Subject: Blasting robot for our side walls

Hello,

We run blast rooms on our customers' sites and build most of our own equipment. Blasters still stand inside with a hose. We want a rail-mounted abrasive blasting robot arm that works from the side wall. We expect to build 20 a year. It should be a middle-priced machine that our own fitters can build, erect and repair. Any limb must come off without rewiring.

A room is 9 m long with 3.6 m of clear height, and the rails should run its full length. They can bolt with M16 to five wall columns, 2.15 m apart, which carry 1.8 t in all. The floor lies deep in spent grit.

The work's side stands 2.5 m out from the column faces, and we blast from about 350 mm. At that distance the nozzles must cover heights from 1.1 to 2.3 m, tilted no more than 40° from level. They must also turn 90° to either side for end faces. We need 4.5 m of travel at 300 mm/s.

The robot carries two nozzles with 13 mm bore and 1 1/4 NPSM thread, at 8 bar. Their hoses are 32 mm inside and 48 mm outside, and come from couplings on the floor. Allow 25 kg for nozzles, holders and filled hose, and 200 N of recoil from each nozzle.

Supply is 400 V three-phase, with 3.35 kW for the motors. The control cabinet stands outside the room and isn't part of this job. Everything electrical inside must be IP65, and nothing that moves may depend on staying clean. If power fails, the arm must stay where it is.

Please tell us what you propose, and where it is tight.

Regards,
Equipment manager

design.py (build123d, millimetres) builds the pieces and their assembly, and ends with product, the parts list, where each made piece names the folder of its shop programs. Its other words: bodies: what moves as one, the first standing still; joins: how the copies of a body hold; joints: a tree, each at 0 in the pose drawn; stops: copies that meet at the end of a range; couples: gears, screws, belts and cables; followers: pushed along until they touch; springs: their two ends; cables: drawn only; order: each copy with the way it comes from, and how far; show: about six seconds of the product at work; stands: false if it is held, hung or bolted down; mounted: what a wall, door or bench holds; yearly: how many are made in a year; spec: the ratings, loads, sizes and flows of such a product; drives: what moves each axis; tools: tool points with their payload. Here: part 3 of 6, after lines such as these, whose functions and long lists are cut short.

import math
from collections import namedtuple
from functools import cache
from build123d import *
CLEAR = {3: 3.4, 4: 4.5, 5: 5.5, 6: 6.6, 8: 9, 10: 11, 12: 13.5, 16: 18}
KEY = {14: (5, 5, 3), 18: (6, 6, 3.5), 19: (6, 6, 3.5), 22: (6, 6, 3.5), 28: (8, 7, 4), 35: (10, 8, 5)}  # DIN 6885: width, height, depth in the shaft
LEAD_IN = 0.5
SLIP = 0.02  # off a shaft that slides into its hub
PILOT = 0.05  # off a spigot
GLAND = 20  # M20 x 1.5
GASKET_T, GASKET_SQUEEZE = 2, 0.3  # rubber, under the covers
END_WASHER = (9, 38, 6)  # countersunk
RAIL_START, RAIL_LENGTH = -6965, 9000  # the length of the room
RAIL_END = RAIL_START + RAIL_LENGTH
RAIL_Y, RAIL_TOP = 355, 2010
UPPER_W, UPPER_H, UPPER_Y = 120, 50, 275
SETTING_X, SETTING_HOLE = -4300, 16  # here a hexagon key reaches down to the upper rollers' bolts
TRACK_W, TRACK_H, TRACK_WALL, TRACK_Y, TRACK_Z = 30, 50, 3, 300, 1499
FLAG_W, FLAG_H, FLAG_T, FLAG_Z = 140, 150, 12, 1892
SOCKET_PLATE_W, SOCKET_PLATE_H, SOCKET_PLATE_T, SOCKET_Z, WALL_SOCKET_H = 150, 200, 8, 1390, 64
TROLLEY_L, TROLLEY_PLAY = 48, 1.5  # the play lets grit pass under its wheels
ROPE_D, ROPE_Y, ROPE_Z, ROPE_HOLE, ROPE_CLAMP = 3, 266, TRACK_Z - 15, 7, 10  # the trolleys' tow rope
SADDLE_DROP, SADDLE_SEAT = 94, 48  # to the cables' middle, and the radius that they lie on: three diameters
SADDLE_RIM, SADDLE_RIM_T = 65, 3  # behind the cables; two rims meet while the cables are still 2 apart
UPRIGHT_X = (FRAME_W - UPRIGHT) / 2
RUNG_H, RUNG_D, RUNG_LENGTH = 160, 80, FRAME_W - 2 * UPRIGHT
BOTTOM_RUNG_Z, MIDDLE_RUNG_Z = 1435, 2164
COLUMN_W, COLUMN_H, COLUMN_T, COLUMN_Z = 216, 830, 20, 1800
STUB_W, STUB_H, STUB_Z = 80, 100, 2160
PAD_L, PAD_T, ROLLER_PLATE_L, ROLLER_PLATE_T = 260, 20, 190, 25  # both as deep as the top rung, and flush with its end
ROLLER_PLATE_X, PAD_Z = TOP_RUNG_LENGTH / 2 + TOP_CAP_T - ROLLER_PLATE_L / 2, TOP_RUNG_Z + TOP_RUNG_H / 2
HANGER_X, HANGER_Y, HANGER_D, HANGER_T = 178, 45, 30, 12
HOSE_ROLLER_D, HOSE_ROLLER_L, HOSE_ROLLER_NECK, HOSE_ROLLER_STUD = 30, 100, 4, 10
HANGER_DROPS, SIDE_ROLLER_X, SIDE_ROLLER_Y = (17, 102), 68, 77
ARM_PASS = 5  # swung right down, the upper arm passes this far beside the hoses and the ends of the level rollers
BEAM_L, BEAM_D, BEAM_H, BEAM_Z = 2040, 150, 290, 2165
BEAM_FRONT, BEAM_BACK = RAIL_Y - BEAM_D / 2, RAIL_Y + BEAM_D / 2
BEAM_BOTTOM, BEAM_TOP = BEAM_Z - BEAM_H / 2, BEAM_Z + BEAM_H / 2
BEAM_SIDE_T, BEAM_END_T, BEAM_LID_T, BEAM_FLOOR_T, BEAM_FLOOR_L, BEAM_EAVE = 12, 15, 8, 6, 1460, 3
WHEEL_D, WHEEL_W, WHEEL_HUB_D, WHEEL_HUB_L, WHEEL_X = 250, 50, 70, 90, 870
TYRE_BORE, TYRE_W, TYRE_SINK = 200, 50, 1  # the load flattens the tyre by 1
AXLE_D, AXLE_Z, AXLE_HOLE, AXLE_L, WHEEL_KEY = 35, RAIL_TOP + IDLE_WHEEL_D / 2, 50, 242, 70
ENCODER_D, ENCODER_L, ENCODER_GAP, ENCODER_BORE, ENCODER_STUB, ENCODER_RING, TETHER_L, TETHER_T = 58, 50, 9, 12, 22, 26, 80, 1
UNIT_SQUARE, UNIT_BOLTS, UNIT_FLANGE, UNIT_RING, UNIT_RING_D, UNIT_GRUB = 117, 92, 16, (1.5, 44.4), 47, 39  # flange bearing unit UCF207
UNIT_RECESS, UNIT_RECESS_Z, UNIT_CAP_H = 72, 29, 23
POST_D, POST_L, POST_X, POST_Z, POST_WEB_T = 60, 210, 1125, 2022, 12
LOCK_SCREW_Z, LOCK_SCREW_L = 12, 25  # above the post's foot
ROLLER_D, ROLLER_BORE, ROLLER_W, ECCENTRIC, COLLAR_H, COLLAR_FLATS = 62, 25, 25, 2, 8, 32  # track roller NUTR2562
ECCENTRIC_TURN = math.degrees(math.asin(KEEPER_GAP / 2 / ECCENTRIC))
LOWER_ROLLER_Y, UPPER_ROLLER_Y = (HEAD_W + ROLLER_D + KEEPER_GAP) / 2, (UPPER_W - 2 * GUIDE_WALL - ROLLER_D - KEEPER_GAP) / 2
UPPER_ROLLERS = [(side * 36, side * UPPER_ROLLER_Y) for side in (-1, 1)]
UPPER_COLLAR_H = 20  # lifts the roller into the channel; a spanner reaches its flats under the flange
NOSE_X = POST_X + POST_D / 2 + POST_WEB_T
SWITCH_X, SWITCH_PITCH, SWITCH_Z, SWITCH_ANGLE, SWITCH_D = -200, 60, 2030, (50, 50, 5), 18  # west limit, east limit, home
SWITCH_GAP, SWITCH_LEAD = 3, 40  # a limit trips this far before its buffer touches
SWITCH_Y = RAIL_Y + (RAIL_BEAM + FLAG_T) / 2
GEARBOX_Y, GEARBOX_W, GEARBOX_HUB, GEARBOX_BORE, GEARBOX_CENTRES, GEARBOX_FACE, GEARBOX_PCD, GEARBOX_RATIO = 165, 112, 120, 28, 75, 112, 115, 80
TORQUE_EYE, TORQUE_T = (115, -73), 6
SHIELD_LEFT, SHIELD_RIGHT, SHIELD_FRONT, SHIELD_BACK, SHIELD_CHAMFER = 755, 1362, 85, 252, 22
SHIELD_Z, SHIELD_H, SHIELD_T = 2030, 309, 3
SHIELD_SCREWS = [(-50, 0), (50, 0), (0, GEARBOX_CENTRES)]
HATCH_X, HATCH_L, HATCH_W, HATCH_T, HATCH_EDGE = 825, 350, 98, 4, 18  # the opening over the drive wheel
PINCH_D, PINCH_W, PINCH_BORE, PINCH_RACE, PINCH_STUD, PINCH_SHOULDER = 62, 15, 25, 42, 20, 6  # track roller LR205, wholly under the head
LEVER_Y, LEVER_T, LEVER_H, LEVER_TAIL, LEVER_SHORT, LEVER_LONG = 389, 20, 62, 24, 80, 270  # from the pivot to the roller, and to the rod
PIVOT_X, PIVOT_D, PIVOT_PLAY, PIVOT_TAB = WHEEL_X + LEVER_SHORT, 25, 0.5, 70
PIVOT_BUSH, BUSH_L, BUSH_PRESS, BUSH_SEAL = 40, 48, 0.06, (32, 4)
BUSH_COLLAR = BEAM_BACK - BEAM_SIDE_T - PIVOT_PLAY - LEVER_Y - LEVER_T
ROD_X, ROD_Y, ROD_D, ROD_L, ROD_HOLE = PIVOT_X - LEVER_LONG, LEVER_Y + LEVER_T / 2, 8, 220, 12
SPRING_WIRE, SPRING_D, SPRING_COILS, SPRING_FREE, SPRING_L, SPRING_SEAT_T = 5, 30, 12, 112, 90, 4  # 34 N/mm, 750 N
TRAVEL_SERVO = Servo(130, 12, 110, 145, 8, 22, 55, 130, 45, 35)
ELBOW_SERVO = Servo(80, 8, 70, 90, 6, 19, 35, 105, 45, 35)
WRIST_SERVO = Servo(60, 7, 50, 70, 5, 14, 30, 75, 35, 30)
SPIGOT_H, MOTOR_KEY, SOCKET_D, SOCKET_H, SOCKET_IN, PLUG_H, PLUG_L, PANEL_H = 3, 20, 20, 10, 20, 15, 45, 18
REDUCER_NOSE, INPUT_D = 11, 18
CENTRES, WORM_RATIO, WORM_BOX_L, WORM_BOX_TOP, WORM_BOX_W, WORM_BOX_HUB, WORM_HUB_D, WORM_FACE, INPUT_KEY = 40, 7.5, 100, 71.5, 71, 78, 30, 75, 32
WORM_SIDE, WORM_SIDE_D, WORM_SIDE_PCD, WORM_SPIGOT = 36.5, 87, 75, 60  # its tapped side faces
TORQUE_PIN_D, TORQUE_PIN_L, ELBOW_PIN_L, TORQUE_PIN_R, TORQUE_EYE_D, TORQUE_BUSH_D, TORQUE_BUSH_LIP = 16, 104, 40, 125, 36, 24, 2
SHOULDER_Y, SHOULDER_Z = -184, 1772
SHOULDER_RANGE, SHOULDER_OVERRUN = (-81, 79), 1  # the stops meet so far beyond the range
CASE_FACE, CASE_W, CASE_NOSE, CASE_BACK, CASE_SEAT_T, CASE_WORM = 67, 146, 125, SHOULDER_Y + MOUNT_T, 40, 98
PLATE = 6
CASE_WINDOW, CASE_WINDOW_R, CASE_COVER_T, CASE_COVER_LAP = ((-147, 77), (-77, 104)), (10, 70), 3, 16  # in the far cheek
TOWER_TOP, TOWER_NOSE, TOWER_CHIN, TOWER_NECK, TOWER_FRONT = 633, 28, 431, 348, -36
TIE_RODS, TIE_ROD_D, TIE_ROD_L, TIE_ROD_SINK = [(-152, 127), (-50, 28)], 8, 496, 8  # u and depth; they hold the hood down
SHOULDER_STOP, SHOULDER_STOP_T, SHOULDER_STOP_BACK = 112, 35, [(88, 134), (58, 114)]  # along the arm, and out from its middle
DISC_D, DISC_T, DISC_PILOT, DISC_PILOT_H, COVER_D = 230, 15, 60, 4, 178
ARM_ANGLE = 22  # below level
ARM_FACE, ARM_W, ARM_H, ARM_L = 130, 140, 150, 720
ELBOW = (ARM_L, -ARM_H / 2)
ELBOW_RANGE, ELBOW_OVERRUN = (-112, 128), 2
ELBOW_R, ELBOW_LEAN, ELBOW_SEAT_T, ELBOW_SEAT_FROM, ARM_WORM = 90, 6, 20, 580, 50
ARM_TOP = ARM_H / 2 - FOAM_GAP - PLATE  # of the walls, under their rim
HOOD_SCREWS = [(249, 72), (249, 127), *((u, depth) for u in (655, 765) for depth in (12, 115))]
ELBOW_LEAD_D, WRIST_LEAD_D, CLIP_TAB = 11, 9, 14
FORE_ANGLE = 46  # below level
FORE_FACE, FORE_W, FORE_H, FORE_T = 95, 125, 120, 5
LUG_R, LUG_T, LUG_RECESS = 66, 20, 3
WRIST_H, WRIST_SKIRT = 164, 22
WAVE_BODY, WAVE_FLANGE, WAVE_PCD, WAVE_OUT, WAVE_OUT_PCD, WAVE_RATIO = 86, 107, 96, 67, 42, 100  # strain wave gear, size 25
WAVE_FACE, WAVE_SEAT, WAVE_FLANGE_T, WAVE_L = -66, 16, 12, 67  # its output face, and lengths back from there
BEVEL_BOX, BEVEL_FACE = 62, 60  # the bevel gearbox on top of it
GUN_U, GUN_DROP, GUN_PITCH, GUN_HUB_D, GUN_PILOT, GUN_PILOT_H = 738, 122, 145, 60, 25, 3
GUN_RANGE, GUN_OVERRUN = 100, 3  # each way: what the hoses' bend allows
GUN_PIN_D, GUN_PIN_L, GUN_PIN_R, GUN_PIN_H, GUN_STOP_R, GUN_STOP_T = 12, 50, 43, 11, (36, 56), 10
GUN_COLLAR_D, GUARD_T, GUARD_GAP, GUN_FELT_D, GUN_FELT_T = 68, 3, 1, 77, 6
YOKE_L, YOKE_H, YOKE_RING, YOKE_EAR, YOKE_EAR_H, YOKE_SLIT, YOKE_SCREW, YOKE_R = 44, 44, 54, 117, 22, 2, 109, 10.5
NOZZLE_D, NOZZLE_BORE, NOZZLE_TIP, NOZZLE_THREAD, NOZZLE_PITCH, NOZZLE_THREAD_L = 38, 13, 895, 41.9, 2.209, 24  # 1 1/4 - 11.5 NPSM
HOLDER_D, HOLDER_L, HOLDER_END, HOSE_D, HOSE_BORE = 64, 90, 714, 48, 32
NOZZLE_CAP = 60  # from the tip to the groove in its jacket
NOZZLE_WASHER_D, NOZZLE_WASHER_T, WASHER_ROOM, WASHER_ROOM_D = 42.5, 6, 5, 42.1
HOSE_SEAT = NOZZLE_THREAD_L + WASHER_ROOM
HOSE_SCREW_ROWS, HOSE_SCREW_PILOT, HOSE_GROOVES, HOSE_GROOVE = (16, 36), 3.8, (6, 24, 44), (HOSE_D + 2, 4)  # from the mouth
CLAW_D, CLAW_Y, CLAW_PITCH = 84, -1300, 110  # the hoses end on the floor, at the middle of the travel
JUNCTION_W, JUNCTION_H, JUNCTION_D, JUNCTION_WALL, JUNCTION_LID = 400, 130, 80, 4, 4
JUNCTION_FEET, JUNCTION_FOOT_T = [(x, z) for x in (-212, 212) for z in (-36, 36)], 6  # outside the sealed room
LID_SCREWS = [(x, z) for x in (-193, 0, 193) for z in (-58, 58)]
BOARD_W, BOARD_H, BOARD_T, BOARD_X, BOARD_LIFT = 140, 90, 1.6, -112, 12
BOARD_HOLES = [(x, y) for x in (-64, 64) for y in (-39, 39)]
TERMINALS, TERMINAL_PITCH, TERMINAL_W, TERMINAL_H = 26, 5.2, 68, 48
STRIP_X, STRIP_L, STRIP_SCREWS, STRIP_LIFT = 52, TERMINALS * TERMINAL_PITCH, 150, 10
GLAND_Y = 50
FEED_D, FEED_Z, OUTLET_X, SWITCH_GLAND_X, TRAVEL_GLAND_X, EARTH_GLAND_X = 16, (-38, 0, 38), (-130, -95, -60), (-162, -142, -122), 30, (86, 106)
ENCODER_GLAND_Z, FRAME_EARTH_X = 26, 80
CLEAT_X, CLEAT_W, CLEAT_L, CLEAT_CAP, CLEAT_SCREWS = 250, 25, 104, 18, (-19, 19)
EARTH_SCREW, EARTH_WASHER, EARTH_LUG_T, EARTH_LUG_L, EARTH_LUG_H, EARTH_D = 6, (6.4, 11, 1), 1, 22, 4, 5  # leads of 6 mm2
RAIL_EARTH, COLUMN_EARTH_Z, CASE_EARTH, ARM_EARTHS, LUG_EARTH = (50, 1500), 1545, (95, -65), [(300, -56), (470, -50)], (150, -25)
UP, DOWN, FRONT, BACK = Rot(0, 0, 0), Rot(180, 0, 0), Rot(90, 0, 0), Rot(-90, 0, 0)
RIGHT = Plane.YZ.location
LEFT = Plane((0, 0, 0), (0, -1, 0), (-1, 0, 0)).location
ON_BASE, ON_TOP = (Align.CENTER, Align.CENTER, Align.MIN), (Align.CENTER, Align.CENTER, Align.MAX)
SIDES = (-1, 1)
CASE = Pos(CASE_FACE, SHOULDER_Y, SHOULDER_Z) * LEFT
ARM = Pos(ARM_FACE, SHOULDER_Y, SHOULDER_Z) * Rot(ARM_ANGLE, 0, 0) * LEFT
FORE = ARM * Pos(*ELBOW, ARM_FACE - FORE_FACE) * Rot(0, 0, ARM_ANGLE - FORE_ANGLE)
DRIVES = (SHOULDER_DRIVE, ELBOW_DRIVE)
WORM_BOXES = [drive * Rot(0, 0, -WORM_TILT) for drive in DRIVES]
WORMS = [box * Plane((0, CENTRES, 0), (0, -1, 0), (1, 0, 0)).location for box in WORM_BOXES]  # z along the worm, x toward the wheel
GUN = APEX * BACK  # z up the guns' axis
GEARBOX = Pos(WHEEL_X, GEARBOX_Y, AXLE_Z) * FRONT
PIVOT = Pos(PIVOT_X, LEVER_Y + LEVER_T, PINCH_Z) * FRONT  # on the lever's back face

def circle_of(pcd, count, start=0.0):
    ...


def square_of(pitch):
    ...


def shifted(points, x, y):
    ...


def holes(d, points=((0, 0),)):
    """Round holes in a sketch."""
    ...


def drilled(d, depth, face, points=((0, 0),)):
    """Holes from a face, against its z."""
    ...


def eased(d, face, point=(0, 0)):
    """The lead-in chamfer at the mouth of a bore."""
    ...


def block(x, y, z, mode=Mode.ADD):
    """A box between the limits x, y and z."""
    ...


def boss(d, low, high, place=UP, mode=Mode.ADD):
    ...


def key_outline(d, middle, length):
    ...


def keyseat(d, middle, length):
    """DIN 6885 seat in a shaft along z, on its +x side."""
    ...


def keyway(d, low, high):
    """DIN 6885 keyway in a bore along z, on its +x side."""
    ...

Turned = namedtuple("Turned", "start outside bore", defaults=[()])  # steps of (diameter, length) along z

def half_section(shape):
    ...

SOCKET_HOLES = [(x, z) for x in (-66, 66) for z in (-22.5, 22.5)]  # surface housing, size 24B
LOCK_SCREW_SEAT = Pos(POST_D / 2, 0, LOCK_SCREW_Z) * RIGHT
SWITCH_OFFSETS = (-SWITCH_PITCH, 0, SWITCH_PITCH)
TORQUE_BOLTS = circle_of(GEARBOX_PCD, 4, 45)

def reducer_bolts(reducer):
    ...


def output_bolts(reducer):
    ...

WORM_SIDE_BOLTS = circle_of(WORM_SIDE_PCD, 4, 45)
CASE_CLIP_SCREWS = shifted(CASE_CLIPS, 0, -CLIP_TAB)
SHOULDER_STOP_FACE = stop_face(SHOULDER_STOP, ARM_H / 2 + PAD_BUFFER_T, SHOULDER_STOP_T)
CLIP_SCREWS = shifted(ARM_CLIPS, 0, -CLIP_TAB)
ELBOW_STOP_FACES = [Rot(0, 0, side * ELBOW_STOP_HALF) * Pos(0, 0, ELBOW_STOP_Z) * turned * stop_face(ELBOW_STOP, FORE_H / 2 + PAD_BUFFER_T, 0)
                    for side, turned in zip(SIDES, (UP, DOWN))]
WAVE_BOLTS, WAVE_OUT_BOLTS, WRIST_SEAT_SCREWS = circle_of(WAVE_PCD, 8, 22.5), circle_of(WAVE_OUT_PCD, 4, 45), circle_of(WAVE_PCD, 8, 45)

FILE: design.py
GUN_NECK = WAVE_FACE + WRIST_H / 2 + GUARD_T + GUARD_GAP
GUN_HUB_L = GUN_DROP - YOKE_H / 2 + WAVE_FACE
GUN_HUB = Turned(-GUN_PILOT_H, [(GUN_PILOT - PILOT, GUN_PILOT_H), (GUN_HUB_D, GUN_NECK), (GUN_COLLAR_D, GUN_HUB_L - GUN_NECK), (GUN_PILOT - PILOT, GUN_PILOT_H)])


def make_gun_hub():
    """Felt and seal run on its neck, hardened to 55 HRC; four screws clamp it between the yoke and the gear's output, and carry 300 N m by friction."""
    with BuildPart() as hub:
        revolve(half_section(GUN_HUB), Axis.Z)
        drilled(CLEAR[8], GUN_HUB_L, DOWN, WAVE_OUT_BOLTS)
    return hub.part


def make_gun_hub_guard():
    """Presses the felt ring against the seal's back."""
    with BuildPart() as guard:
        with BuildSketch():
            Circle(GUN_STOP_R[1])
            holes(GUN_HUB_D + 2 * GUARD_GAP)
            holes(CLEAR[5], WRIST_SEAT_SCREWS)
        extrude(amount=GUARD_T)
    return guard.part


def make_gun_dust_ring():
    with BuildPart() as ring:
        with BuildSketch():
            Circle(GUN_FELT_D / 2)
            holes(GUN_HUB_D - 1)
        extrude(amount=GUN_FELT_T)
    return ring.part


def make_gun_stop():
    """The yoke's pin meets its ends before the hoses kink."""
    inner, outer = GUN_STOP_R
    with BuildPart() as stop:
        with BuildSketch():
            Circle(outer)
            holes(2 * inner)
            for side in SIDES:
                with Locations(Rot(0, 0, side * (GUN_RANGE + GUN_OVERRUN - 90)) * Pos(0, GUN_PIN_D / 2)):
                    Rectangle(3 * outer, outer, align=(Align.CENTER, Align.MIN), mode=Mode.INTERSECT)
            holes(CLEAR[5], WRIST_SEAT_SCREWS[:3])
        extrude(amount=GUN_STOP_T)
    return stop.part


def yoke_outline():
    with BuildSketch() as outline:
        Rectangle(GUN_PITCH, YOKE_H)
        RectangleRounded(2 * YOKE_EAR, YOKE_EAR_H, 2)
        with GridLocations(GUN_PITCH, 0, 2, 1):
            Circle(YOKE_RING / 2)
        fillet([v for v in outline.vertices() if abs(v.X) < YOKE_SCREW and abs(v.Y) > 1], YOKE_R)
    return outline.sketch


def make_yoke():
    """Bolted to the gear's output through the hub; a slit clamp at each end grips a nozzle."""
    with BuildPart() as yoke:
        with BuildSketch():
            add(yoke_outline())
            holes(NOZZLE_D, [(side * GUN_PITCH / 2, 0) for side in SIDES])
            with GridLocations(GUN_PITCH + YOKE_EAR, 0, 2, 1):
                Rectangle(YOKE_EAR, YOKE_SLIT, mode=Mode.SUBTRACT)
        extrude(amount=YOKE_L / 2, both=True)
        top = Pos(0, YOKE_H / 2) * BACK
        drilled(GUN_PILOT, YOKE_H, top)
        eased(GUN_PILOT, top)
        drilled(CLEAR[8], YOKE_H, top, WAVE_OUT_BOLTS)
        drilled(GUN_PIN_D, YOKE_H, top, [(GUN_PIN_R, 0)])
        ears = [(side * YOKE_SCREW, 0) for side in SIDES]
        drilled(6, YOKE_EAR_H, Pos(0, -YOKE_EAR_H / 2) * FRONT, ears)
        drilled(CLEAR[6], YOKE_EAR_H / 2, Pos(0, -YOKE_EAR_H / 2) * FRONT, ears)
    return yoke.part


NOZZLE_HOLDER = Turned(-HOLDER_L, [(HOLDER_D, HOLDER_L)], [(HOSE_D, HOLDER_L - HOSE_SEAT), (WASHER_ROOM_D, WASHER_ROOM), (NOZZLE_THREAD, NOZZLE_THREAD_L)])
HOSE_SCREW_SEATS = [Rot(0, 0, angle) * Pos(HOLDER_D / 2, 0, row) * RIGHT for row in HOSE_SCREW_ROWS for angle in range(45, 360, 90)]  # from the mouth
HOLDER_MOUTH = Pos(0, 0, -HOLDER_L)


def make_nozzle_holder():
    """The hose butts on the nozzle's rubber washer, so that no grit meets metal. Pressure swells it into the grooves,
    and eight pointed screws bite 5 into its wall of 8. Thread: 1 1/4 - 11.5 NPSM."""
    with BuildPart() as holder:
        revolve(half_section(NOZZLE_HOLDER), Axis.Z)
        for start in HOSE_GROOVES:
            boss(HOSE_GROOVE[0], start, start + HOSE_GROOVE[1], HOLDER_MOUTH, Mode.SUBTRACT)
        for seat in HOSE_SCREW_SEATS:
            drilled(HOSE_SCREW_PILOT, HOLDER_D / 4, HOLDER_MOUTH * seat)
    return holder.part


def make_junction_board():
    with BuildPart() as board:
        with BuildSketch():
            RectangleRounded(BOARD_W, BOARD_H, 3)
            holes(3.2, BOARD_HOLES)
        extrude(amount=BOARD_T)
    return board.part


# ================================================================ bought: fasteners and small parts
CAP_HEAD = {4: 7, 5: 8.5, 6: 10, 8: 13, 10: 16, 12: 18}
HEX_HEAD = {6: (10, 4), 8: (13, 5.3), 10: (16, 6.4), 12: (18, 7.5)}
ROUND_HEAD = {3: (5.6, 2.4), 5: (9.5, 2.75), 6: (10.5, 3.3), 8: (14, 4.4)}


def hexagon(flats, low, high, mode=Mode.ADD):
    with BuildSketch(Plane.XY.offset(low)) as outline:
        RegularPolygon(flats / 2, 6, major_radius=False)
    extrude(outline.sketch, high - low, mode=mode)


@cache
def screw(name):
    standard, size = name.split()
    d, length = map(float, size.lstrip("M").split("x"))
    with BuildPart() as bolt:
        boss(d, -length, 0)
        chamfer(bolt.edges().sort_by(Axis.Z)[0], 0.4 * d if standard == "TAPPING" else d / 20)
        if standard == "TAPPING":
            boss(1.9 * d, 0, 0.8 * d)
            fillet(bolt.edges().sort_by(Axis.Z)[-1], 0.4 * d)
        elif standard == "ISO4017":
            hexagon(HEX_HEAD[d][0], 0, HEX_HEAD[d][1])
        elif standard == "ISO4762":
            boss(CAP_HEAD[d], 0, d)
            hexagon(0.8 * d, d / 2, d, Mode.SUBTRACT)
        elif standard == "ISO10642":
            with Locations(UP):
                Cone(d / 2, 1.12 * d, 0.62 * d, align=ON_TOP)
            hexagon(0.6 * d, -d / 2, 0, Mode.SUBTRACT)
        elif standard == "ISO4026":
            hexagon(d / 2, -d / 2, 0, Mode.SUBTRACT)
        elif standard != "ROD":
            across, high = ROUND_HEAD[d]
            boss(across, 0, high)
            fillet(bolt.edges().sort_by(Axis.Z)[-1], 0.8 * high)
            hexagon(0.6 * d, high / 3, high, Mode.SUBTRACT)
    return bolt.part


@cache
def ring(bore, outside, width, edge=0):
    with BuildPart() as part:
        boss(outside, 0, width)
        if bore:
            boss(bore, 0, width, mode=Mode.SUBTRACT)
        if edge:
            chamfer(part.edges().filter_by(GeomType.CIRCLE), edge)
    return part.part


def end_washer():
    bore, outside, t = END_WASHER
    sink = 9  # half across the head of an M8
    with BuildPart() as washer:
        add(ring(bore, outside, t))
        with Locations((0, 0, t)):
            Cone(bore / 2, sink, sink - bore / 2, align=ON_TOP, mode=Mode.SUBTRACT)
    return washer.part


@cache
def key(d, length):
    with BuildPart() as part:
        extrude(key_outline(d, 0, length), KEY[d][1])
    return part.part


@cache
def lip_seal(bore, outside, width):
    """DIN 3760: the lip is 0.6 smaller than its shaft, the rubber coat 0.2 larger than its bore."""
    with BuildPart() as seal:
        add(ring(bore - 0.6, outside + 0.2, width, 0.6))
        add(ring(bore + 3, outside - 3, width - 2), mode=Mode.SUBTRACT)
    return seal.part


GLAND_SIZE = {12: (15, 19, 6.5), 20: (24, 26, 13), 25: (30, 30, 17)}  # across flats, height, passage


@cache
def gland(thread):
    flats, high, passage = GLAND_SIZE[thread]
    with BuildPart() as part:
        boss(thread, -8, high)
        hexagon(flats, 0, 4)
        hexagon(flats, 8, high - 5)
        boss(passage, -8, high, mode=Mode.SUBTRACT)
    return part.part


@cache
def lock_nut(thread, flats, high):
    with BuildPart() as nut:
        hexagon(flats, 0, high)
        boss(thread, 0, high, mode=Mode.SUBTRACT)
    return nut.part


NUT = (8, 13, 6.8)  # ISO 4032 M8
WASHER = (8.4, 16, 1.6)  # ISO 7089 M8


@cache
def panel_socket():
    with BuildPart() as part:
        boss(GLAND, -8, PANEL_H)
        hexagon(24, 0, 4)
    return part.part


def cable_clip(d):
    """The cable runs along x; the screw's hole is at the origin."""
    with BuildPart() as clip:
        boss(d + 4, -6, 6, Pos(0, CLIP_TAB, d / 2 + 2) * RIGHT)
        block((-6, 6), (-6, CLIP_TAB), (0, 2))
        boss(d, -6, 6, Pos(0, CLIP_TAB, d / 2 + 2) * RIGHT, Mode.SUBTRACT)
        drilled(CLEAR[5], 2, DOWN)
    return clip.part


def earth_lug():
    """The lead leaves its barrel along x."""
    with BuildPart() as lug:
        boss(12, 0, EARTH_LUG_T)
        block((0, 12), (-3, 3), (0, EARTH_LUG_T))
        boss(EARTH_D + 2, 9, EARTH_LUG_L, Pos(0, 0, EARTH_LUG_H) * RIGHT)
        drilled(EARTH_WASHER[0], EARTH_LUG_T, DOWN)
    return lug.part


def cable_cleat(low, high):
    """The base or the cap of a clamp for the three feed cables."""
    with BuildPart() as half:
        block((-CLEAT_W / 2, CLEAT_W / 2), (-CLEAT_L / 2, CLEAT_L / 2), (low, high))
        drilled(FEED_D, CLEAT_W, Pos(CLEAT_W / 2, 0, GLAND_Y) * RIGHT, [(y, 0) for y in FEED_Z])
        drilled(CLEAR[6], high, Pos(0, 0, high), [(0, y) for y in CLEAT_SCREWS])
    return half.part


# ================================================================ bought: motors and gears
def servo_bolts(servo):
    return circle_of(servo.pcd, 4, 45)


def servo_length(servo):
    return servo.stator + servo.brake + servo.encoder


def servo_body(servo, low, high):
    with BuildSketch(Plane.XY.offset(low)) as outline:
        RegularPolygon(servo.square / 2 - 1.5, 8, major_radius=False, rotation=22.5)
    extrude(outline.sketch, high - low)


def servo_stator(servo):
    with BuildPart() as stator:
        with BuildSketch():
            RectangleRounded(servo.square, servo.square, servo.square / 10)
            holes(CLEAR[servo.screw], servo_bolts(servo))
        extrude(amount=-servo.flange)
        servo_body(servo, -servo.stator, -servo.flange)
        boss(servo.spigot - PILOT, 0, SPIGOT_H)
        boss(0.55 * servo.square + 1, 12 - servo.stator, -18, mode=Mode.SUBTRACT)
        boss(servo.shaft + 0.1, -servo.stator, SPIGOT_H, mode=Mode.SUBTRACT)
    return stator.part


def servo_rotor(servo):
    with BuildPart() as rotor:
        boss(servo.shaft, -servo.stator - servo.brake - 15, servo.shaft_l)
        chamfer(rotor.edges().filter_by(GeomType.CIRCLE), LEAD_IN)
        boss(0.55 * servo.square, 12.1 - servo.stator, -18.1)
        boss(0.6 * servo.square, -servo.stator - 12, -servo.stator - 8)  # the brake's disc
        extrude(key_outline(servo.shaft, servo.shaft_l - 3 - MOTOR_KEY / 2, MOTOR_KEY), KEY[servo.shaft][1])
    return rotor.part


def servo_brake(servo):
    with BuildPart() as brake:
        servo_body(servo, -servo.stator - servo.brake, -servo.stator)
        boss(0.6 * servo.square + 2, -servo.stator - 12.3, -servo.stator - 7.7, mode=Mode.SUBTRACT)
        boss(servo.shaft + 2, -servo.stator - servo.brake, -servo.stator, mode=Mode.SUBTRACT)
    return brake.part


def socket(servo):
    """Where the plug sits; its cable leaves along x, toward the motor's tail."""
    return Pos(0, servo.square / 2 + SOCKET_H, SOCKET_IN - servo_length(servo)) * BACK * Rot(0, 0, 90)


def servo_encoder(servo):
    face = -servo.stator - servo.brake
    with BuildPart() as encoder:
        servo_body(servo, face - servo.encoder, face)
        boss(SOCKET_D, -SOCKET_H - 3, 0, socket(servo))
        boss(servo.shaft + 1, face - 16, face, mode=Mode.SUBTRACT)
    return encoder.part


@cache
def motor_plug():
    with BuildPart() as plug:
        boss(26, -8, PLUG_H + 13)
        boss(22, 0, PLUG_L, Pos(0, 0, PLUG_H) * RIGHT)
        boss(SOCKET_D, -8, 0, mode=Mode.SUBTRACT)
    return plug.part


def reducer_case(reducer):
    with BuildPart() as case:
        boss(reducer.body - PILOT, -reducer.length, -reducer.seat)
        chamfer(case.edges().sort_by(Axis.Z)[0], 1)
        boss(reducer.flange, -reducer.seat, -REDUCER_NOSE)
        boss(reducer.output + 0.2, -reducer.length, 0, mode=Mode.SUBTRACT)
        boss(reducer.output + 10, -REDUCER_NOSE - 8, 0, mode=Mode.SUBTRACT)
        boss(reducer.output + 8.2, 12 - reducer.length, -reducer.seat - 2, mode=Mode.SUBTRACT)
        drilled(CLEAR[reducer.screw], reducer.seat, UP, reducer_bolts(reducer))
    return case.part


def reducer_output(reducer, pilot=False):
    with BuildPart() as carrier:
        boss(reducer.output - PILOT, -reducer.length, 0)
        chamfer(carrier.edges().filter_by(GeomType.CIRCLE), LEAD_IN)
        boss(reducer.output + 8, 12.1 - reducer.length, -reducer.seat - 2.1)
        boss(32, -reducer.length, -22, mode=Mode.SUBTRACT)
        if pilot:
            boss(DISC_PILOT, -DISC_PILOT_H - 1, 0, mode=Mode.SUBTRACT)
        drilled(8, 18, UP, output_bolts(reducer))
    return carrier.part


INPUT_TAIL = 1 - WORM_BOX_HUB / 2


def reducer_input(reducer):
    steps = [(INPUT_D - SLIP, WORM_BOX_HUB - 1), (31.9, reducer.gap + reducer.length - 22.1 - WORM_BOX_HUB / 2)]
    with BuildPart() as shaft:
        revolve(half_section(Turned(INPUT_TAIL, steps)), Axis.Z)
        keyseat(INPUT_D, 0, INPUT_KEY)
        drilled(8, 18, Pos(0, 0, INPUT_TAIL) * DOWN)
    return shaft.part


WORM_FLANGE = Pos(-WORM_FACE, CENTRES) * LEFT
WORM_SIDES = [face * Pos(0, 0, WORM_SIDE) for face in (UP, DOWN)]


def worm_box_case():
    half = WORM_BOX_L / 2
    with BuildPart() as case:
        with BuildSketch():
            with Locations((0, -half)):
                RectangleRounded(WORM_BOX_L, half + WORM_BOX_TOP, 6, align=(Align.CENTER, Align.MIN))
        extrude(amount=WORM_BOX_W / 2, both=True)
        boss(WORM_SIDE_D, -WORM_SIDE, WORM_SIDE)
        boss(WORM_SPIGOT, -WORM_SIDE - 2, WORM_SIDE + 2)
        boss(56, half - WORM_FACE, 0, WORM_FLANGE)
        with BuildSketch(Plane(WORM_FLANGE)):
            RectangleRounded(ELBOW_SERVO.square, ELBOW_SERVO.square, 8)
        extrude(amount=-12)
        boss(60, -10, 10, mode=Mode.SUBTRACT)
        boss(WORM_HUB_D + 0.1, -half, half, mode=Mode.SUBTRACT)
        drilled(24, WORM_FACE + half - 8, WORM_FLANGE)
        drilled(30.1, 40, WORM_FLANGE)
        drilled(36, 6.2, WORM_FLANGE * Pos(0, 0, -39.9))  # the worm's thrust bearing
        drilled(ELBOW_SERVO.spigot, SPIGOT_H + 1, WORM_FLANGE)
        drilled(6, 12, WORM_FLANGE, servo_bolts(ELBOW_SERVO))
        for side in WORM_SIDES:
            drilled(6, 8, side, WORM_SIDE_BOLTS)
    return case.part


def worm_box_output():
    with BuildPart() as output:
        add(Pos(0, 0, -WORM_BOX_HUB / 2) * ring(INPUT_D, WORM_HUB_D, WORM_BOX_HUB, 0.6))
        add(Pos(0, 0, -9.9) * ring(WORM_HUB_D - 2, 56, 19.8))
        keyway(INPUT_D, -WORM_BOX_HUB / 2, WORM_BOX_HUB / 2)
    return output.part


def worm_box_input():
    with BuildPart() as worm:
        boss(30, 6, 40)
        boss(35, 40, 46)
        boss(23.8, 46, WORM_FACE + WORM_BOX_L / 2 - 8.1)
        boss(ELBOW_SERVO.shaft, 0, ELBOW_SERVO.shaft_l + 2, mode=Mode.SUBTRACT)
        keyway(ELBOW_SERVO.shaft, 0, ELBOW_SERVO.shaft_l + 2)
    return worm.part


def torque_bush():
    """Pressed into the torque arm's eye up to its collar."""
    with BuildPart() as bush:
        boss(TORQUE_BUSH_D + 2 * TORQUE_BUSH_LIP, -TORQUE_BUSH_LIP, 0)
        boss(TORQUE_BUSH_D + 1, 0, TORQUE_T + TORQUE_BUSH_LIP)
        boss(TORQUE_PIN_D, -TORQUE_BUSH_LIP, TORQUE_T + TORQUE_BUSH_LIP, mode=Mode.SUBTRACT)
    return bush.part


BEVEL_FLANGE, BEVEL_ROOM = Pos(-BEVEL_FACE, 0) * LEFT, 19.8


def bevel_box_case():
    half = BEVEL_BOX / 2
    with BuildPart() as case:
        with BuildSketch():
            RectangleRounded(BEVEL_BOX, BEVEL_BOX, 4)
            holes(CLEAR[5], servo_bolts(WRIST_SERVO))
        extrude(amount=half, both=True)
        boss(WRIST_SERVO.spigot - PILOT, -half - SPIGOT_H, -half)
        boss(40, half - BEVEL_FACE, 0, BEVEL_FLANGE)
        with BuildSketch(Plane(BEVEL_FLANGE)):
            RectangleRounded(WRIST_SERVO.square, WRIST_SERVO.square, 6)
            holes(5, servo_bolts(WRIST_SERVO))
        extrude(amount=-10)
        Box(2 * BEVEL_ROOM, 2 * BEVEL_ROOM, 2 * BEVEL_ROOM, mode=Mode.SUBTRACT)
        for way_out in (LEFT, DOWN):
            boss(24.1, 0, BEVEL_FACE, way_out, Mode.SUBTRACT)
            boss(31, 22.9, 27.1, way_out, Mode.SUBTRACT)
        drilled(WRIST_SERVO.spigot, SPIGOT_H + 1, BEVEL_FLANGE)
    return case.part


def bevel_gear(end):
    """A gear of the bevel gearbox on its shaft, along z from the apex."""
    with Locations((0, 0, 9.7)):
        Cone(9, 19, 10, align=ON_BASE)
    boss(24, 19.7, end)
    boss(30, 23, 27)


def bevel_box_input():
    with BuildPart() as shaft:
        bevel_gear(BEVEL_FACE - SPIGOT_H - 2)
        drilled(WRIST_SERVO.shaft, WRIST_SERVO.shaft_l + 1, Pos(0, 0, BEVEL_FACE))
        keyway(WRIST_SERVO.shaft, BEVEL_FACE - WRIST_SERVO.shaft_l - 1, BEVEL_FACE)
    return shaft.part


def bevel_box_output():
    tip = BEVEL_BOX / 2 + WRIST_SERVO.shaft_l
    with BuildPart() as shaft:
        bevel_gear(BEVEL_BOX / 2 + SPIGOT_H)
        boss(WRIST_SERVO.shaft, BEVEL_BOX / 2, tip)
        extrude(key_outline(WRIST_SERVO.shaft, tip - 3 - MOTOR_KEY / 2, MOTOR_KEY), KEY[WRIST_SERVO.shaft][1])
    return shaft.part

def circular_spline():
    with BuildPart() as case:
        boss(WAVE_BODY - 2, -WAVE_L, -2)
        boss(WAVE_BODY - PILOT, -WAVE_SEAT, -3)
        boss(WAVE_FLANGE, -WAVE_SEAT - WAVE_FLANGE_T, -WAVE_SEAT)
        boss(WAVE_OUT + 0.2, -14.1, 0, mode=Mode.SUBTRACT)
        boss(WAVE_OUT + 6.2, -12.1, -5.9, mode=Mode.SUBTRACT)
        boss(62.4, -48, 0, mode=Mode.SUBTRACT)
        boss(28.2, -WAVE_L, 0, mode=Mode.SUBTRACT)
        boss(WRIST_SERVO.spigot, -WAVE_L, -56, mode=Mode.SUBTRACT)
        drilled(CLEAR[5], WAVE_FLANGE_T, Pos(0, 0, -WAVE_SEAT), WAVE_BOLTS)
        drilled(5, 12, Pos(0, 0, -WAVE_L) * DOWN, servo_bolts(WRIST_SERVO))
    return case.part


def flexspline():
    with BuildPart() as cup:
        boss(WAVE_OUT, -14, 0)
        boss(WAVE_OUT + 6, -12, -6)  # the cross-roller bearing
        boss(62, -46, -14)
        boss(60, -46, -16, mode=Mode.SUBTRACT)
        boss(GUN_PILOT, -GUN_PILOT_H - 1, 0, mode=Mode.SUBTRACT)
        drilled(8, 14, UP, WAVE_OUT_BOLTS)
    return cup.part


def wave_generator():
    with BuildPart() as generator:
        boss(59.8, -46, -35)
        boss(34, -47.9, -46)
        boss(28, -56.1, -47.9)
        boss(34, 5 - WAVE_L, -56.1)
        boss(WRIST_SERVO.shaft, -WAVE_L, 0, mode=Mode.SUBTRACT)
        keyway(WRIST_SERVO.shaft, -WAVE_L, 0)
    return generator.part


def gearbox_case():
    half, worm = GEARBOX_W / 2, Pos(GEARBOX_FACE, GEARBOX_CENTRES, 0) * RIGHT
    with BuildPart() as case:
        boss(172, -half, half)
        block((-86, GEARBOX_FACE - 12), (31, 119), (-44, 44))
        with BuildSketch(Plane(worm)):
            RectangleRounded(TRAVEL_SERVO.square, TRAVEL_SERVO.square, 13)
        extrude(amount=-12)
        boss(132, -20, 20, mode=Mode.SUBTRACT)
        boss(45.1, -half, half, mode=Mode.SUBTRACT)
        drilled(38.1, GEARBOX_FACE + 70, worm)
        drilled(52, 14.2, worm * Pos(0, 0, -39.9))  # the worm's thrust bearing
        drilled(TRAVEL_SERVO.spigot, SPIGOT_H + 1, worm)
        drilled(8, 12, worm, servo_bolts(TRAVEL_SERVO))
        drilled(8, 14, Pos(0, 0, half), SHIELD_SCREWS)
        drilled(8, 14, Pos(0, 0, -half) * DOWN, TORQUE_BOLTS)
    return case.part


def gearbox_output():
    with BuildPart() as output:
        add(Pos(0, 0, -GEARBOX_HUB / 2) * ring(GEARBOX_BORE, 45, GEARBOX_HUB, 0.6))
        boss(120, -19.9, 19.9)
        boss(GEARBOX_BORE, -GEARBOX_HUB / 2, GEARBOX_HUB / 2, mode=Mode.SUBTRACT)
        keyway(GEARBOX_BORE, -GEARBOX_HUB / 2, GEARBOX_HUB / 2)
    return output.part


def gearbox_input():
    with BuildPart() as worm:
        boss(38, 6, 62)
        boss(50, 40, 54)
        boss(28, 62, GEARBOX_FACE + 69.9)
        boss(38, GEARBOX_FACE + 50, GEARBOX_FACE + 69.9)
        boss(TRAVEL_SERVO.shaft, 0, TRAVEL_SERVO.shaft_l + 2, mode=Mode.SUBTRACT)
        keyway(TRAVEL_SERVO.shaft, 0, TRAVEL_SERVO.shaft_l + 2)
    return worm.part


# ================================================================ bought: running gear, tool and electrics
def flange_unit():
    with BuildPart() as unit:
        with BuildSketch():
            RectangleRounded(UNIT_SQUARE, UNIT_SQUARE, 12.5)
            holes(14, square_of(UNIT_BOLTS))
        extrude(amount=UNIT_FLANGE)
        boss(92, 0, 34)
        fillet(unit.edges().sort_by(Axis.Z)[-1], 6)
        boss(UNIT_RING_D, 0, 34, mode=Mode.SUBTRACT)
        boss(UNIT_RECESS, 0, 9, mode=Mode.SUBTRACT)
        boss(UNIT_RECESS, UNIT_RECESS_Z, 34, mode=Mode.SUBTRACT)
    return unit.part


def flange_unit_cap():
    with BuildPart() as cap:
        boss(UNIT_RECESS, 0, UNIT_CAP_H)
        fillet(cap.edges().sort_by(Axis.Z)[-1], 8)
        offset(amount=-1, openings=cap.faces().sort_by(Axis.Z)[0])
    return cap.part


GRUB_SEATS = [Rot(0, 0, angle) * Pos(UNIT_RING_D / 2, 0, UNIT_GRUB) * RIGHT for angle in (30, 150)]


def flange_unit_ring():
    with BuildPart() as inner:
        add(Pos(0, 0, UNIT_RING[0]) * ring(AXLE_D, UNIT_RING_D, UNIT_RING[1] - UNIT_RING[0], 0.6))
        for seat in GRUB_SEATS:
            drilled(8, 10, seat)
    return inner.part


def drive_wheel_centre():
    with BuildPart() as centre:
        boss(TYRE_BORE, -TYRE_W / 2, TYRE_W / 2)
        for side in SIDES:
            boss(TYRE_BORE - 24, *sorted((side * 12, side * TYRE_W / 2)), mode=Mode.SUBTRACT)
        boss(WHEEL_HUB_D, -WHEEL_HUB_L / 2, WHEEL_HUB_L / 2)
        boss(AXLE_D, -WHEEL_HUB_L / 2, WHEEL_HUB_L / 2, mode=Mode.SUBTRACT)
        keyway(AXLE_D, -WHEEL_HUB_L / 2, WHEEL_HUB_L / 2)
    return centre.part


def encoder_case():
    """Rides on its hub; the springy tether keeps it from turning."""
    with BuildPart() as case:
        boss(ENCODER_D, ENCODER_GAP, ENCODER_GAP + ENCODER_L)
        block((0, TETHER_L + 10), (-12, 12), (ENCODER_GAP, ENCODER_GAP + TETHER_T))
        boss(18.1, 0, 30.1, mode=Mode.SUBTRACT)
        boss(24, 23.9, 30.1, mode=Mode.SUBTRACT)
        drilled(CLEAR[6], TETHER_T, Pos(TETHER_L, 0, ENCODER_GAP + TETHER_T))
    return case.part


ENCODER_SCREW_SEAT = Pos(0, -ENCODER_RING / 2, 5) * FRONT


def encoder_hub():
    with BuildPart() as hub:
        boss(ENCODER_RING, 1, ENCODER_GAP - 0.5)
        boss(18, 1, 30)
        boss(23.8, 24, 30)
        boss(ENCODER_BORE, 0, ENCODER_STUB + 1, mode=Mode.SUBTRACT)
        drilled(4, ENCODER_RING / 2, ENCODER_SCREW_SEAT)
    return hub.part


def track_roller():
    with BuildPart() as roller:
        add(Pos(0, 0, 0.5) * ring(40, ROLLER_D, ROLLER_W - 1, 1))
    return roller.part


def hose_roller_stud():
    end = HOSE_ROLLER_NECK + HOSE_ROLLER_L
    with BuildPart() as stud:
        boss(HOSE_ROLLER_STUD, -HOSE_ROLLER_STUD, 0)
        boss(20, 0, HOSE_ROLLER_NECK + 3)
        boss(14, 0, end)
        boss(20, end - 3, end)
        hexagon(6, end - 6, end, Mode.SUBTRACT)
    return stud.part


def hose_roller():
    with BuildPart() as roller:
        add(ring(14.1, HOSE_ROLLER_D, HOSE_ROLLER_L, 1))
        for low in (0, HOSE_ROLLER_L - 3.1):
            boss(20.5, low, low + 3.1, mode=Mode.SUBTRACT)
    return roller.part


def buffer(d, length, stud, stud_l):
    with BuildPart() as part:
        boss(d, 0, length)
        fillet(part.edges().sort_by(Axis.Z)[-1], length / 8)
        boss(stud, -stud_l, 0)
    return part.part


def track_plug():
    """Its ribs are wider than the tube's bore."""
    oversize = 0.1
    with BuildPart() as plug:
        with BuildSketch():
            RectangleRounded(TRACK_W, TRACK_H, 2 * TRACK_WALL)
        extrude(amount=4)
        with BuildSketch():
            RectangleRounded(TRACK_W - 2 * TRACK_WALL + oversize, TRACK_H - 2 * TRACK_WALL + oversize, TRACK_WALL)
        extrude(amount=-14)
    return plug.part


def hole_plug():
    """Its ribs are wider than the hole."""
    with BuildPart() as plug:
        boss(SETTING_HOLE + 4, 0, 2)
        boss(SETTING_HOLE + 0.1, -8, 0)
    return plug.part


TROLLEY_FRONT, SADDLE_R = -TRACK_W / 2 - 8, SADDLE_SEAT + FEED_D / 2
SADDLE_MIDDLE, SADDLE_BACK, LINK_W, LINK_TOP = -SADDLE_DROP - SADDLE_R, 28, 14, -TRACK_H / 2 - 2


def trolley():
    """A flanged wheel on the track, two keeper rollers under it, a bumper, and under that a clamp for the tow rope."""
    half, front = TRACK_H / 2, TROLLEY_FRONT
    with BuildPart() as part:
        block((-17, 17), (front, front + 3), (-half - 20, half + 22))
        block((-TROLLEY_L / 2, TROLLEY_L / 2), (front - 14, front), (-10, 10))
        block((-ROPE_CLAMP / 2, ROPE_CLAMP / 2), (front - 14, front), (ROPE_Z - TRACK_Z - 5, 0))
        boss(ROPE_D + 0.2, -ROPE_CLAMP / 2, ROPE_CLAMP / 2, Pos(0, ROPE_Y - TRACK_Y, ROPE_Z - TRACK_Z) * RIGHT, Mode.SUBTRACT)
        for x, z, d, flange in ((0, half + 10, 20, 34), *((12 * side, -half - 7 - TROLLEY_PLAY, 14, 23) for side in SIDES)):
            place = Pos(x, 0, z) * BACK
            boss(d, front + 4, TRACK_W / 2 + 1, place)
            boss(d / 2, front - 4, 0, place)
            for y in (-TRACK_W / 2 - 3.5, TRACK_W / 2 + 0.5):
                boss(flange, y, y + 3, place)
    return part.part


def saddle_hanger(slant=0):
    """Hangs the saddle from the trolley; a wing nut draws its clamp bar down on the cables."""
    front, bar, half = TROLLEY_FRONT, FEED_D / 2 - SADDLE_DROP, LINK_W / 2
    middle = [(0, LINK_TOP), (0, LINK_TOP - 12), (slant, bar + 5), (slant, SADDLE_MIDDLE)]
    with BuildPart() as hanger:
        block((-half, half), (front - 4, front), (LINK_TOP - 18, LINK_TOP))
        with BuildSketch(Plane.XZ.offset(4 - front)):
            Polygon(*((x - half, z) for x, z in middle), *((x + half, z) for x, z in middle[::-1]), align=None)
            with Locations((slant, bar - 16)):
                Rectangle(44, 8)
        extrude(amount=4)
        block((slant - half, slant + half), (front - 8, SADDLE_BACK), (bar + 0.5, bar + 5))
    return hanger.part


def cable_saddle():
    """A whole half round: the cables leave it plumb."""
    with BuildPart() as saddle:
        for radius, depth in ((SADDLE_SEAT, SADDLE_BACK - TROLLEY_FRONT + 4), (SADDLE_RIM, -SADDLE_RIM_T)):
            with BuildSketch(Plane.XZ.offset(-SADDLE_BACK)):
                with Locations((0, SADDLE_MIDDLE)):
                    Circle(radius)
                    Circle(SADDLE_SEAT - 4, mode=Mode.SUBTRACT)
                    Rectangle(2 * radius, radius, align=(Align.CENTER, Align.MIN), mode=Mode.INTERSECT)
            extrude(amount=depth)
            if radius == SADDLE_SEAT:
                fillet(saddle.edges().filter_by(Axis.Y).group_by(Axis.Z)[0], 1.5)
    return saddle.part


def nozzle():
    tip = NOZZLE_TIP - HOLDER_END
    with BuildPart() as part:
        with BuildSketch(Plane.XZ):
            Polygon((HOSE_BORE / 2, -NOZZLE_THREAD_L), (NOZZLE_THREAD / 2, -NOZZLE_THREAD_L), (NOZZLE_THREAD / 2, 0), (24, 0), (24, 2), (NOZZLE_D / 2, 2), (NOZZLE_D / 2, tip - 1),
                    (NOZZLE_D / 2 - 1, tip), (11, tip), (NOZZLE_BORE / 2, 50), (NOZZLE_BORE / 2, 35), align=None)
        revolve(axis=Axis.Z)
        add(Pos(0, 0, tip - NOZZLE_CAP) * ring(NOZZLE_D - 1.5, NOZZLE_D + 1, 3), mode=Mode.SUBTRACT)
    return part.part


def hose_coupling():
    """Claw coupling; the hose is pushed in along -z up to its seal, and screwed like the nozzle's end."""
    with BuildPart() as coupling:
        boss(HOLDER_D, -95, 0)
        boss(CLAW_D, -110, -95)
        for side in SIDES:
            block((-14, 14), sorted((side * 28, side * 39)), (-128, -110))
        boss(HOSE_D, -85, 0, mode=Mode.SUBTRACT)
        boss(HOSE_BORE, -128, 0, mode=Mode.SUBTRACT)
        for start in HOSE_GROOVES:
            boss(HOSE_GROOVE[0], start, start + HOSE_GROOVE[1], DOWN, Mode.SUBTRACT)
        for seat in HOSE_SCREW_SEATS:
            drilled(HOSE_SCREW_PILOT, HOLDER_D / 4, DOWN * seat)
    return coupling.part


SWITCH_REACH = SWITCH_Z + SWITCH_ANGLE[2] - FLAG_Z - FLAG_H / 2 - SWITCH_GAP


def proximity_switch():
    with BuildPart() as switch:
        boss(SWITCH_D, -SWITCH_REACH, 28)
        hexagon(24, 0, 4)
    return switch.part


def wall_socket():
    with BuildPart() as part:
        with BuildSketch():
            RectangleRounded(144, 57, 5)
            holes(CLEAR[5], SOCKET_HOLES)
        extrude(amount=8)
        with BuildSketch():
            RectangleRounded(120, 43, 8)
        extrude(amount=WALL_SOCKET_H)
    return part.part


TOP_WALL, BOTTOM_WALL = Pos(0, -JUNCTION_H / 2, GLAND_Y) * FRONT, Pos(0, JUNCTION_H / 2, GLAND_Y) * BACK
FEED_GLANDS = [Pos(JUNCTION_W / 2, y, GLAND_Y) * RIGHT for y in FEED_Z]
MOTOR_GLANDS = [*(BOTTOM_WALL * Pos(x, 0) for x in OUTLET_X), TOP_WALL * Pos(TRAVEL_GLAND_X, 0)]
SWITCH_GLANDS = [*(TOP_WALL * Pos(x, 0) for x in SWITCH_GLAND_X), *(BOTTOM_WALL * Pos(x, 0) for x in EARTH_GLAND_X),
                 Pos(-JUNCTION_W / 2, -ENCODER_GLAND_Z, GLAND_Y) * LEFT, TOP_WALL * Pos(FRAME_EARTH_X, 0)]
GLAND_SEATS = [(d, seat) for d, seats in ((25, FEED_GLANDS), (GLAND, MOTOR_GLANDS), (12, SWITCH_GLANDS)) for seat in seats]
BOARD_POSTS = shifted(BOARD_HOLES, BOARD_X, 0)
STRIP_HOLES = [(STRIP_X + side * STRIP_SCREWS / 2, 0) for side in SIDES]


def junction_box():
    with BuildPart() as box:
        with BuildSketch():
            RectangleRounded(JUNCTION_W, JUNCTION_H, 8)
        extrude(amount=JUNCTION_D)
        with BuildSketch():
            with Locations(*((x - math.copysign(6, x), z) for x, z in JUNCTION_FEET)):
                SlotOverall(28, 16)
        extrude(amount=JUNCTION_FOOT_T)
        with BuildSketch(Plane.XY.offset(JUNCTION_WALL)):
            Rectangle(JUNCTION_W - 2 * JUNCTION_WALL, JUNCTION_H - 2 * JUNCTION_WALL)
            holes(14, LID_SCREWS)
        extrude(amount=JUNCTION_D, mode=Mode.SUBTRACT)
        for post in BOARD_POSTS:
            boss(7, 0, BOARD_LIFT, Pos(*post))
        drilled(3, 8, Pos(0, 0, BOARD_LIFT), BOARD_POSTS)
        for post in STRIP_HOLES:
            boss(12, 0, STRIP_LIFT, Pos(*post))
        drilled(4, 8, Pos(0, 0, STRIP_LIFT), STRIP_HOLES)
        drilled(CLEAR[5], JUNCTION_FOOT_T, DOWN, JUNCTION_FEET)
        drilled(4, 12, Pos(0, 0, JUNCTION_D), LID_SCREWS)
        for d, seat in GLAND_SEATS:
            drilled(d, JUNCTION_WALL, seat)
    return box.part


def junction_lid():
    with BuildPart() as lid:
        with BuildSketch():
            RectangleRounded(JUNCTION_W, JUNCTION_H, 8)
            holes(CLEAR[4], LID_SCREWS)
        extrude(amount=JUNCTION_LID)
    return lid.part


def terminal_strip():
    half = TERMINAL_W / 2
    with BuildPart() as strip:
        block((-STRIP_SCREWS / 2 - 6, STRIP_SCREWS / 2 + 6), (-17.5, 17.5), (0, 4.5))
        block((-STRIP_L / 2, STRIP_L / 2), (-half, half), (4.5, TERMINAL_H))
        with Locations((0, 0, TERMINAL_H)), GridLocations(TERMINAL_PITCH, 0, TERMINALS - 1, 1):
            Box(0.6, TERMINAL_W, 4, align=ON_TOP, mode=Mode.SUBTRACT)
        drilled(CLEAR[4], 4.5, DOWN, shifted(STRIP_HOLES, -STRIP_X, 0))
    return strip.part


# ================================================================ places
def pattern(frame, points):
    return [frame * Pos(*point) for point in points]


def outward(side):
    return RIGHT if side > 0 else LEFT


def along_rail(x, y, z):
    return Pos(x, y, z) * RIGHT


def rail_ends(y, z):
    return [Pos(RAIL_START, y, z) * LEFT, Pos(RAIL_END, y, z) * RIGHT]


AXLES = [Pos(side * WHEEL_X, RAIL_Y, AXLE_Z) * FRONT for side in SIDES]
ENCODER = AXLES[0] * DOWN * Pos(0, 0, AXLE_L / 2)
TETHER = ENCODER * Pos(TETHER_L, 0, ENCODER_GAP)
UNITS = [axle * face * Pos(0, 0, BEAM_D / 2) for axle in AXLES for face in (UP, DOWN)]
POSTS = [Pos(x * POST_X, RAIL_Y + y * LOWER_ROLLER_Y, POST_Z) for x in SIDES for y in SIDES]
TURNED_POSTS = [post * Rot(0, 0, 90 * side) for post, side in zip(POSTS, SIDES * 2)]  # their lock screws point away from the rail
LOCK_SCREWS = [post * LOCK_SCREW_SEAT * Pos(0, 0, LOCK_SCREW_L - (POST_D - 12) / 2) for post in TURNED_POSTS]
PADS = [Pos(side * ROLLER_PLATE_X, UPPER_Y, PAD_Z) for side in SIDES]
PLATE_TOP = PAD_T + ROLLER_PLATE_T


def on_pad(points, z):
    return [pad * Pos(side * x, y, z) for pad, side in zip(PADS, SIDES) for x, y in points]


def flat_on_pad(z, t):
    """The left plate is the right one turned over."""
    return [PADS[0] * Pos(0, 0, z + t) * Rot(0, 180, 0), PADS[1] * Pos(0, 0, z)]


PINS = [*(post * DOWN for post in POSTS), *on_pad(UPPER_ROLLERS, PLATE_TOP)]  # the bolts of the guide rollers
ROLLER_TURNS = ([-ECCENTRIC_TURN] * 2 + [ECCENTRIC_TURN - 180] * 2) * 2
BUSHES = [pin * Rot(0, 0, turn) * Pos(ECCENTRIC, 0) for pin, turn in zip(PINS, ROLLER_TURNS)]
ROLLERS = [bush * Pos(0, 0, collar) for bush, collar in zip(BUSHES, [COLLAR_H] * 4 + [UPPER_COLLAR_H] * 4)]
LOADED_ROLLERS = (1, 3, 5, 7)
ROLLER_END, UPPER_ROLLER_END = COLLAR_H + ROLLER_W, UPPER_COLLAR_H + ROLLER_W
NOSES = [Pos(side * NOSE_X, RAIL_Y, RAIL_TOP) * outward(side) for side in SIDES]
SWITCHES = [Pos(SWITCH_X + x, SWITCH_Y, SWITCH_Z + SWITCH_ANGLE[2]) for x in SWITCH_OFFSETS]
FLANGES = [Pos(side * UPRIGHT_X, BEAM_FRONT, STUB_Z) * FRONT for side in SIDES]
FLANGE_PLATES = [FLANGES[0] * Rot(0, 0, 180), FLANGES[1]]
HANGER = Pos(ARM_FACE + ARM_PASS + HOSE_ROLLER_L + HOSE_ROLLER_NECK, HANGER_Y, BOTTOM_RUNG_Z - RUNG_H / 2)
HOSE_ROLLERS = [*(HANGER * Pos(0, 0, -drop) * LEFT for drop in HANGER_DROPS),
                *(Pos(HANGER_X + side * SIDE_ROLLER_X, SIDE_ROLLER_Y, BOTTOM_RUNG_Z - RUNG_H / 2) * DOWN for side in SIDES)]
MOUNT = Pos(0, 0, SHOULDER_Z) * FRONT
TORQUE = GEARBOX * Pos(0, 0, -GEARBOX_W / 2 - TORQUE_T)
SHIELD_AT = Pos(WHEEL_X, SHIELD_FRONT, SHIELD_Z)
HATCH = Pos(HATCH_X, RAIL_Y, BEAM_TOP + BEAM_LID_T)
PINCH = PIVOT * Pos(-LEVER_SHORT, 0, LEVER_T)
SPRING = Pos(ROD_X, ROD_Y, BEAM_BOTTOM + BEAM_FLOOR_T + SPRING_SEAT_T)
SPRING_TOP = SPRING * Pos(0, 0, SPRING_L + SPRING_SEAT_T)
END_WASHERS = [*(drive * Pos(0, 0, -WORM_BOX_HUB / 2) * DOWN for drive in DRIVES), PIVOT * Pos(0, 0, BUSH_L - BUSH_COLLAR + PIVOT_PLAY),
               PINCH * Pos(0, 0, PINCH_SHOULDER + PINCH_W), PINCH * Pos(0, 0, -LEVER_T) * DOWN]
BUSH_ENDS = [PIVOT * Pos(0, 0, -BUSH_COLLAR), PIVOT * Pos(0, 0, BUSH_L - BUSH_COLLAR) * DOWN]
ROTORS = [worm * Pos(0, 0, -WORM_FACE) * Rot(0, 0, 180) for worm in WORMS]
TORQUE_PINS = [CASE * Pos(-TORQUE_PIN_R, 0, CASE_SEAT_T), ARM * Pos(*ELBOW, ARM_W - ELBOW_SEAT_T) * Pos(0, TORQUE_PIN_R) * DOWN]
WORM_ARMS = [DRIVES[0] * Pos(0, 0, -WORM_SIDE - TORQUE_T), DRIVES[1] * Pos(0, 0, WORM_SIDE)]
WORM_ARM_FACES = [box * side * Pos(0, 0, TORQUE_T) for box, side in zip(WORM_BOXES, WORM_SIDES[::-1])]
SHOULDER_STOPS = [CASE * Rot(0, 0, SHOULDER_RANGE[1] + SHOULDER_OVERRUN - ARM_ANGLE) * Pos(0, 0, -SHOULDER_STOP_T),
                  CASE * Rot(0, 0, SHOULDER_RANGE[0] - SHOULDER_OVERRUN - ARM_ANGLE) * DOWN]
ELBOW_STOP_AT = ARM * Pos(*ELBOW, ARM_W) * Rot(0, 0, ARM_ANGLE - FORE_ANGLE + sum(ELBOW_RANGE) / 2 + 180)
STOP_PADS = [*(stop * SHOULDER_STOP_FACE for stop in SHOULDER_STOPS), *(ELBOW_STOP_AT * face for face in ELBOW_STOP_FACES)]
GASKET_GAP = GASKET_T - GASKET_SQUEEZE
CASE_COVER = CASE * Pos(0, 0, CASE_W + GASKET_GAP)
ELBOW_COVER = ARM * Pos(*ELBOW, -GASKET_GAP) * DOWN
TOWER_LIDS = [CASE * Pos(u, TOWER_TOP, depth) * BACK for u, depth in TIE_RODS]  # where the tie rods come through
RIM_SEATS = [ARM * Pos(u, ARM_TOP + PLATE, depth) * BACK for u, depth in HOOD_SCREWS]
COVER_CLIPS, CLIPS = pattern(CASE_COVER * Pos(0, 0, CASE_COVER_T), CASE_CLIP_SCREWS), pattern(ARM * Pos(0, 0, ARM_W), CLIP_SCREWS)
ELBOW_CLIPS, WRIST_CLIPS = [COVER_CLIPS[0], CLIPS[0]], [COVER_CLIPS[1], *CLIPS[1:]]
EARTH_PADS = [Pos(FRAME_EARTH_X, COLUMN_T, COLUMN_EARTH_Z) * BACK * Rot(0, 0, -90), CASE * Pos(*CASE_EARTH, CASE_W) * Rot(0, 0, -60),
              *(pad * Rot(0, 0, turn) for pad, turn in zip(pattern(ARM * Pos(0, 0, ARM_W), ARM_EARTHS), (200, -90))),
              FORE * Pos(*LUG_EARTH, FORE_W + LUG_T) * Rot(0, 0, -110),
              Pos(RAIL_END, TRACK_Y + RAIL_EARTH[0], RAIL_EARTH[1]) * LEFT * Rot(0, 0, -90)]  # x: the way that the lead leaves
EARTH_LUGS = [pad * Pos(0, 0, EARTH_WASHER[2]) for pad in EARTH_PADS]
SPARE_LUGS = [Pos(205 + 15 * k, 100, 860 + 30 * k) * Plane((0, 0, 0), (0, 0, 1), (0, -1, 0)).location * Pos(-EARTH_LUG_L, 0, -EARTH_LUG_H) for k in range(2)]
KEEL_FACE = GUN * Pos(0, 0, -WRIST_H / 2) * DOWN
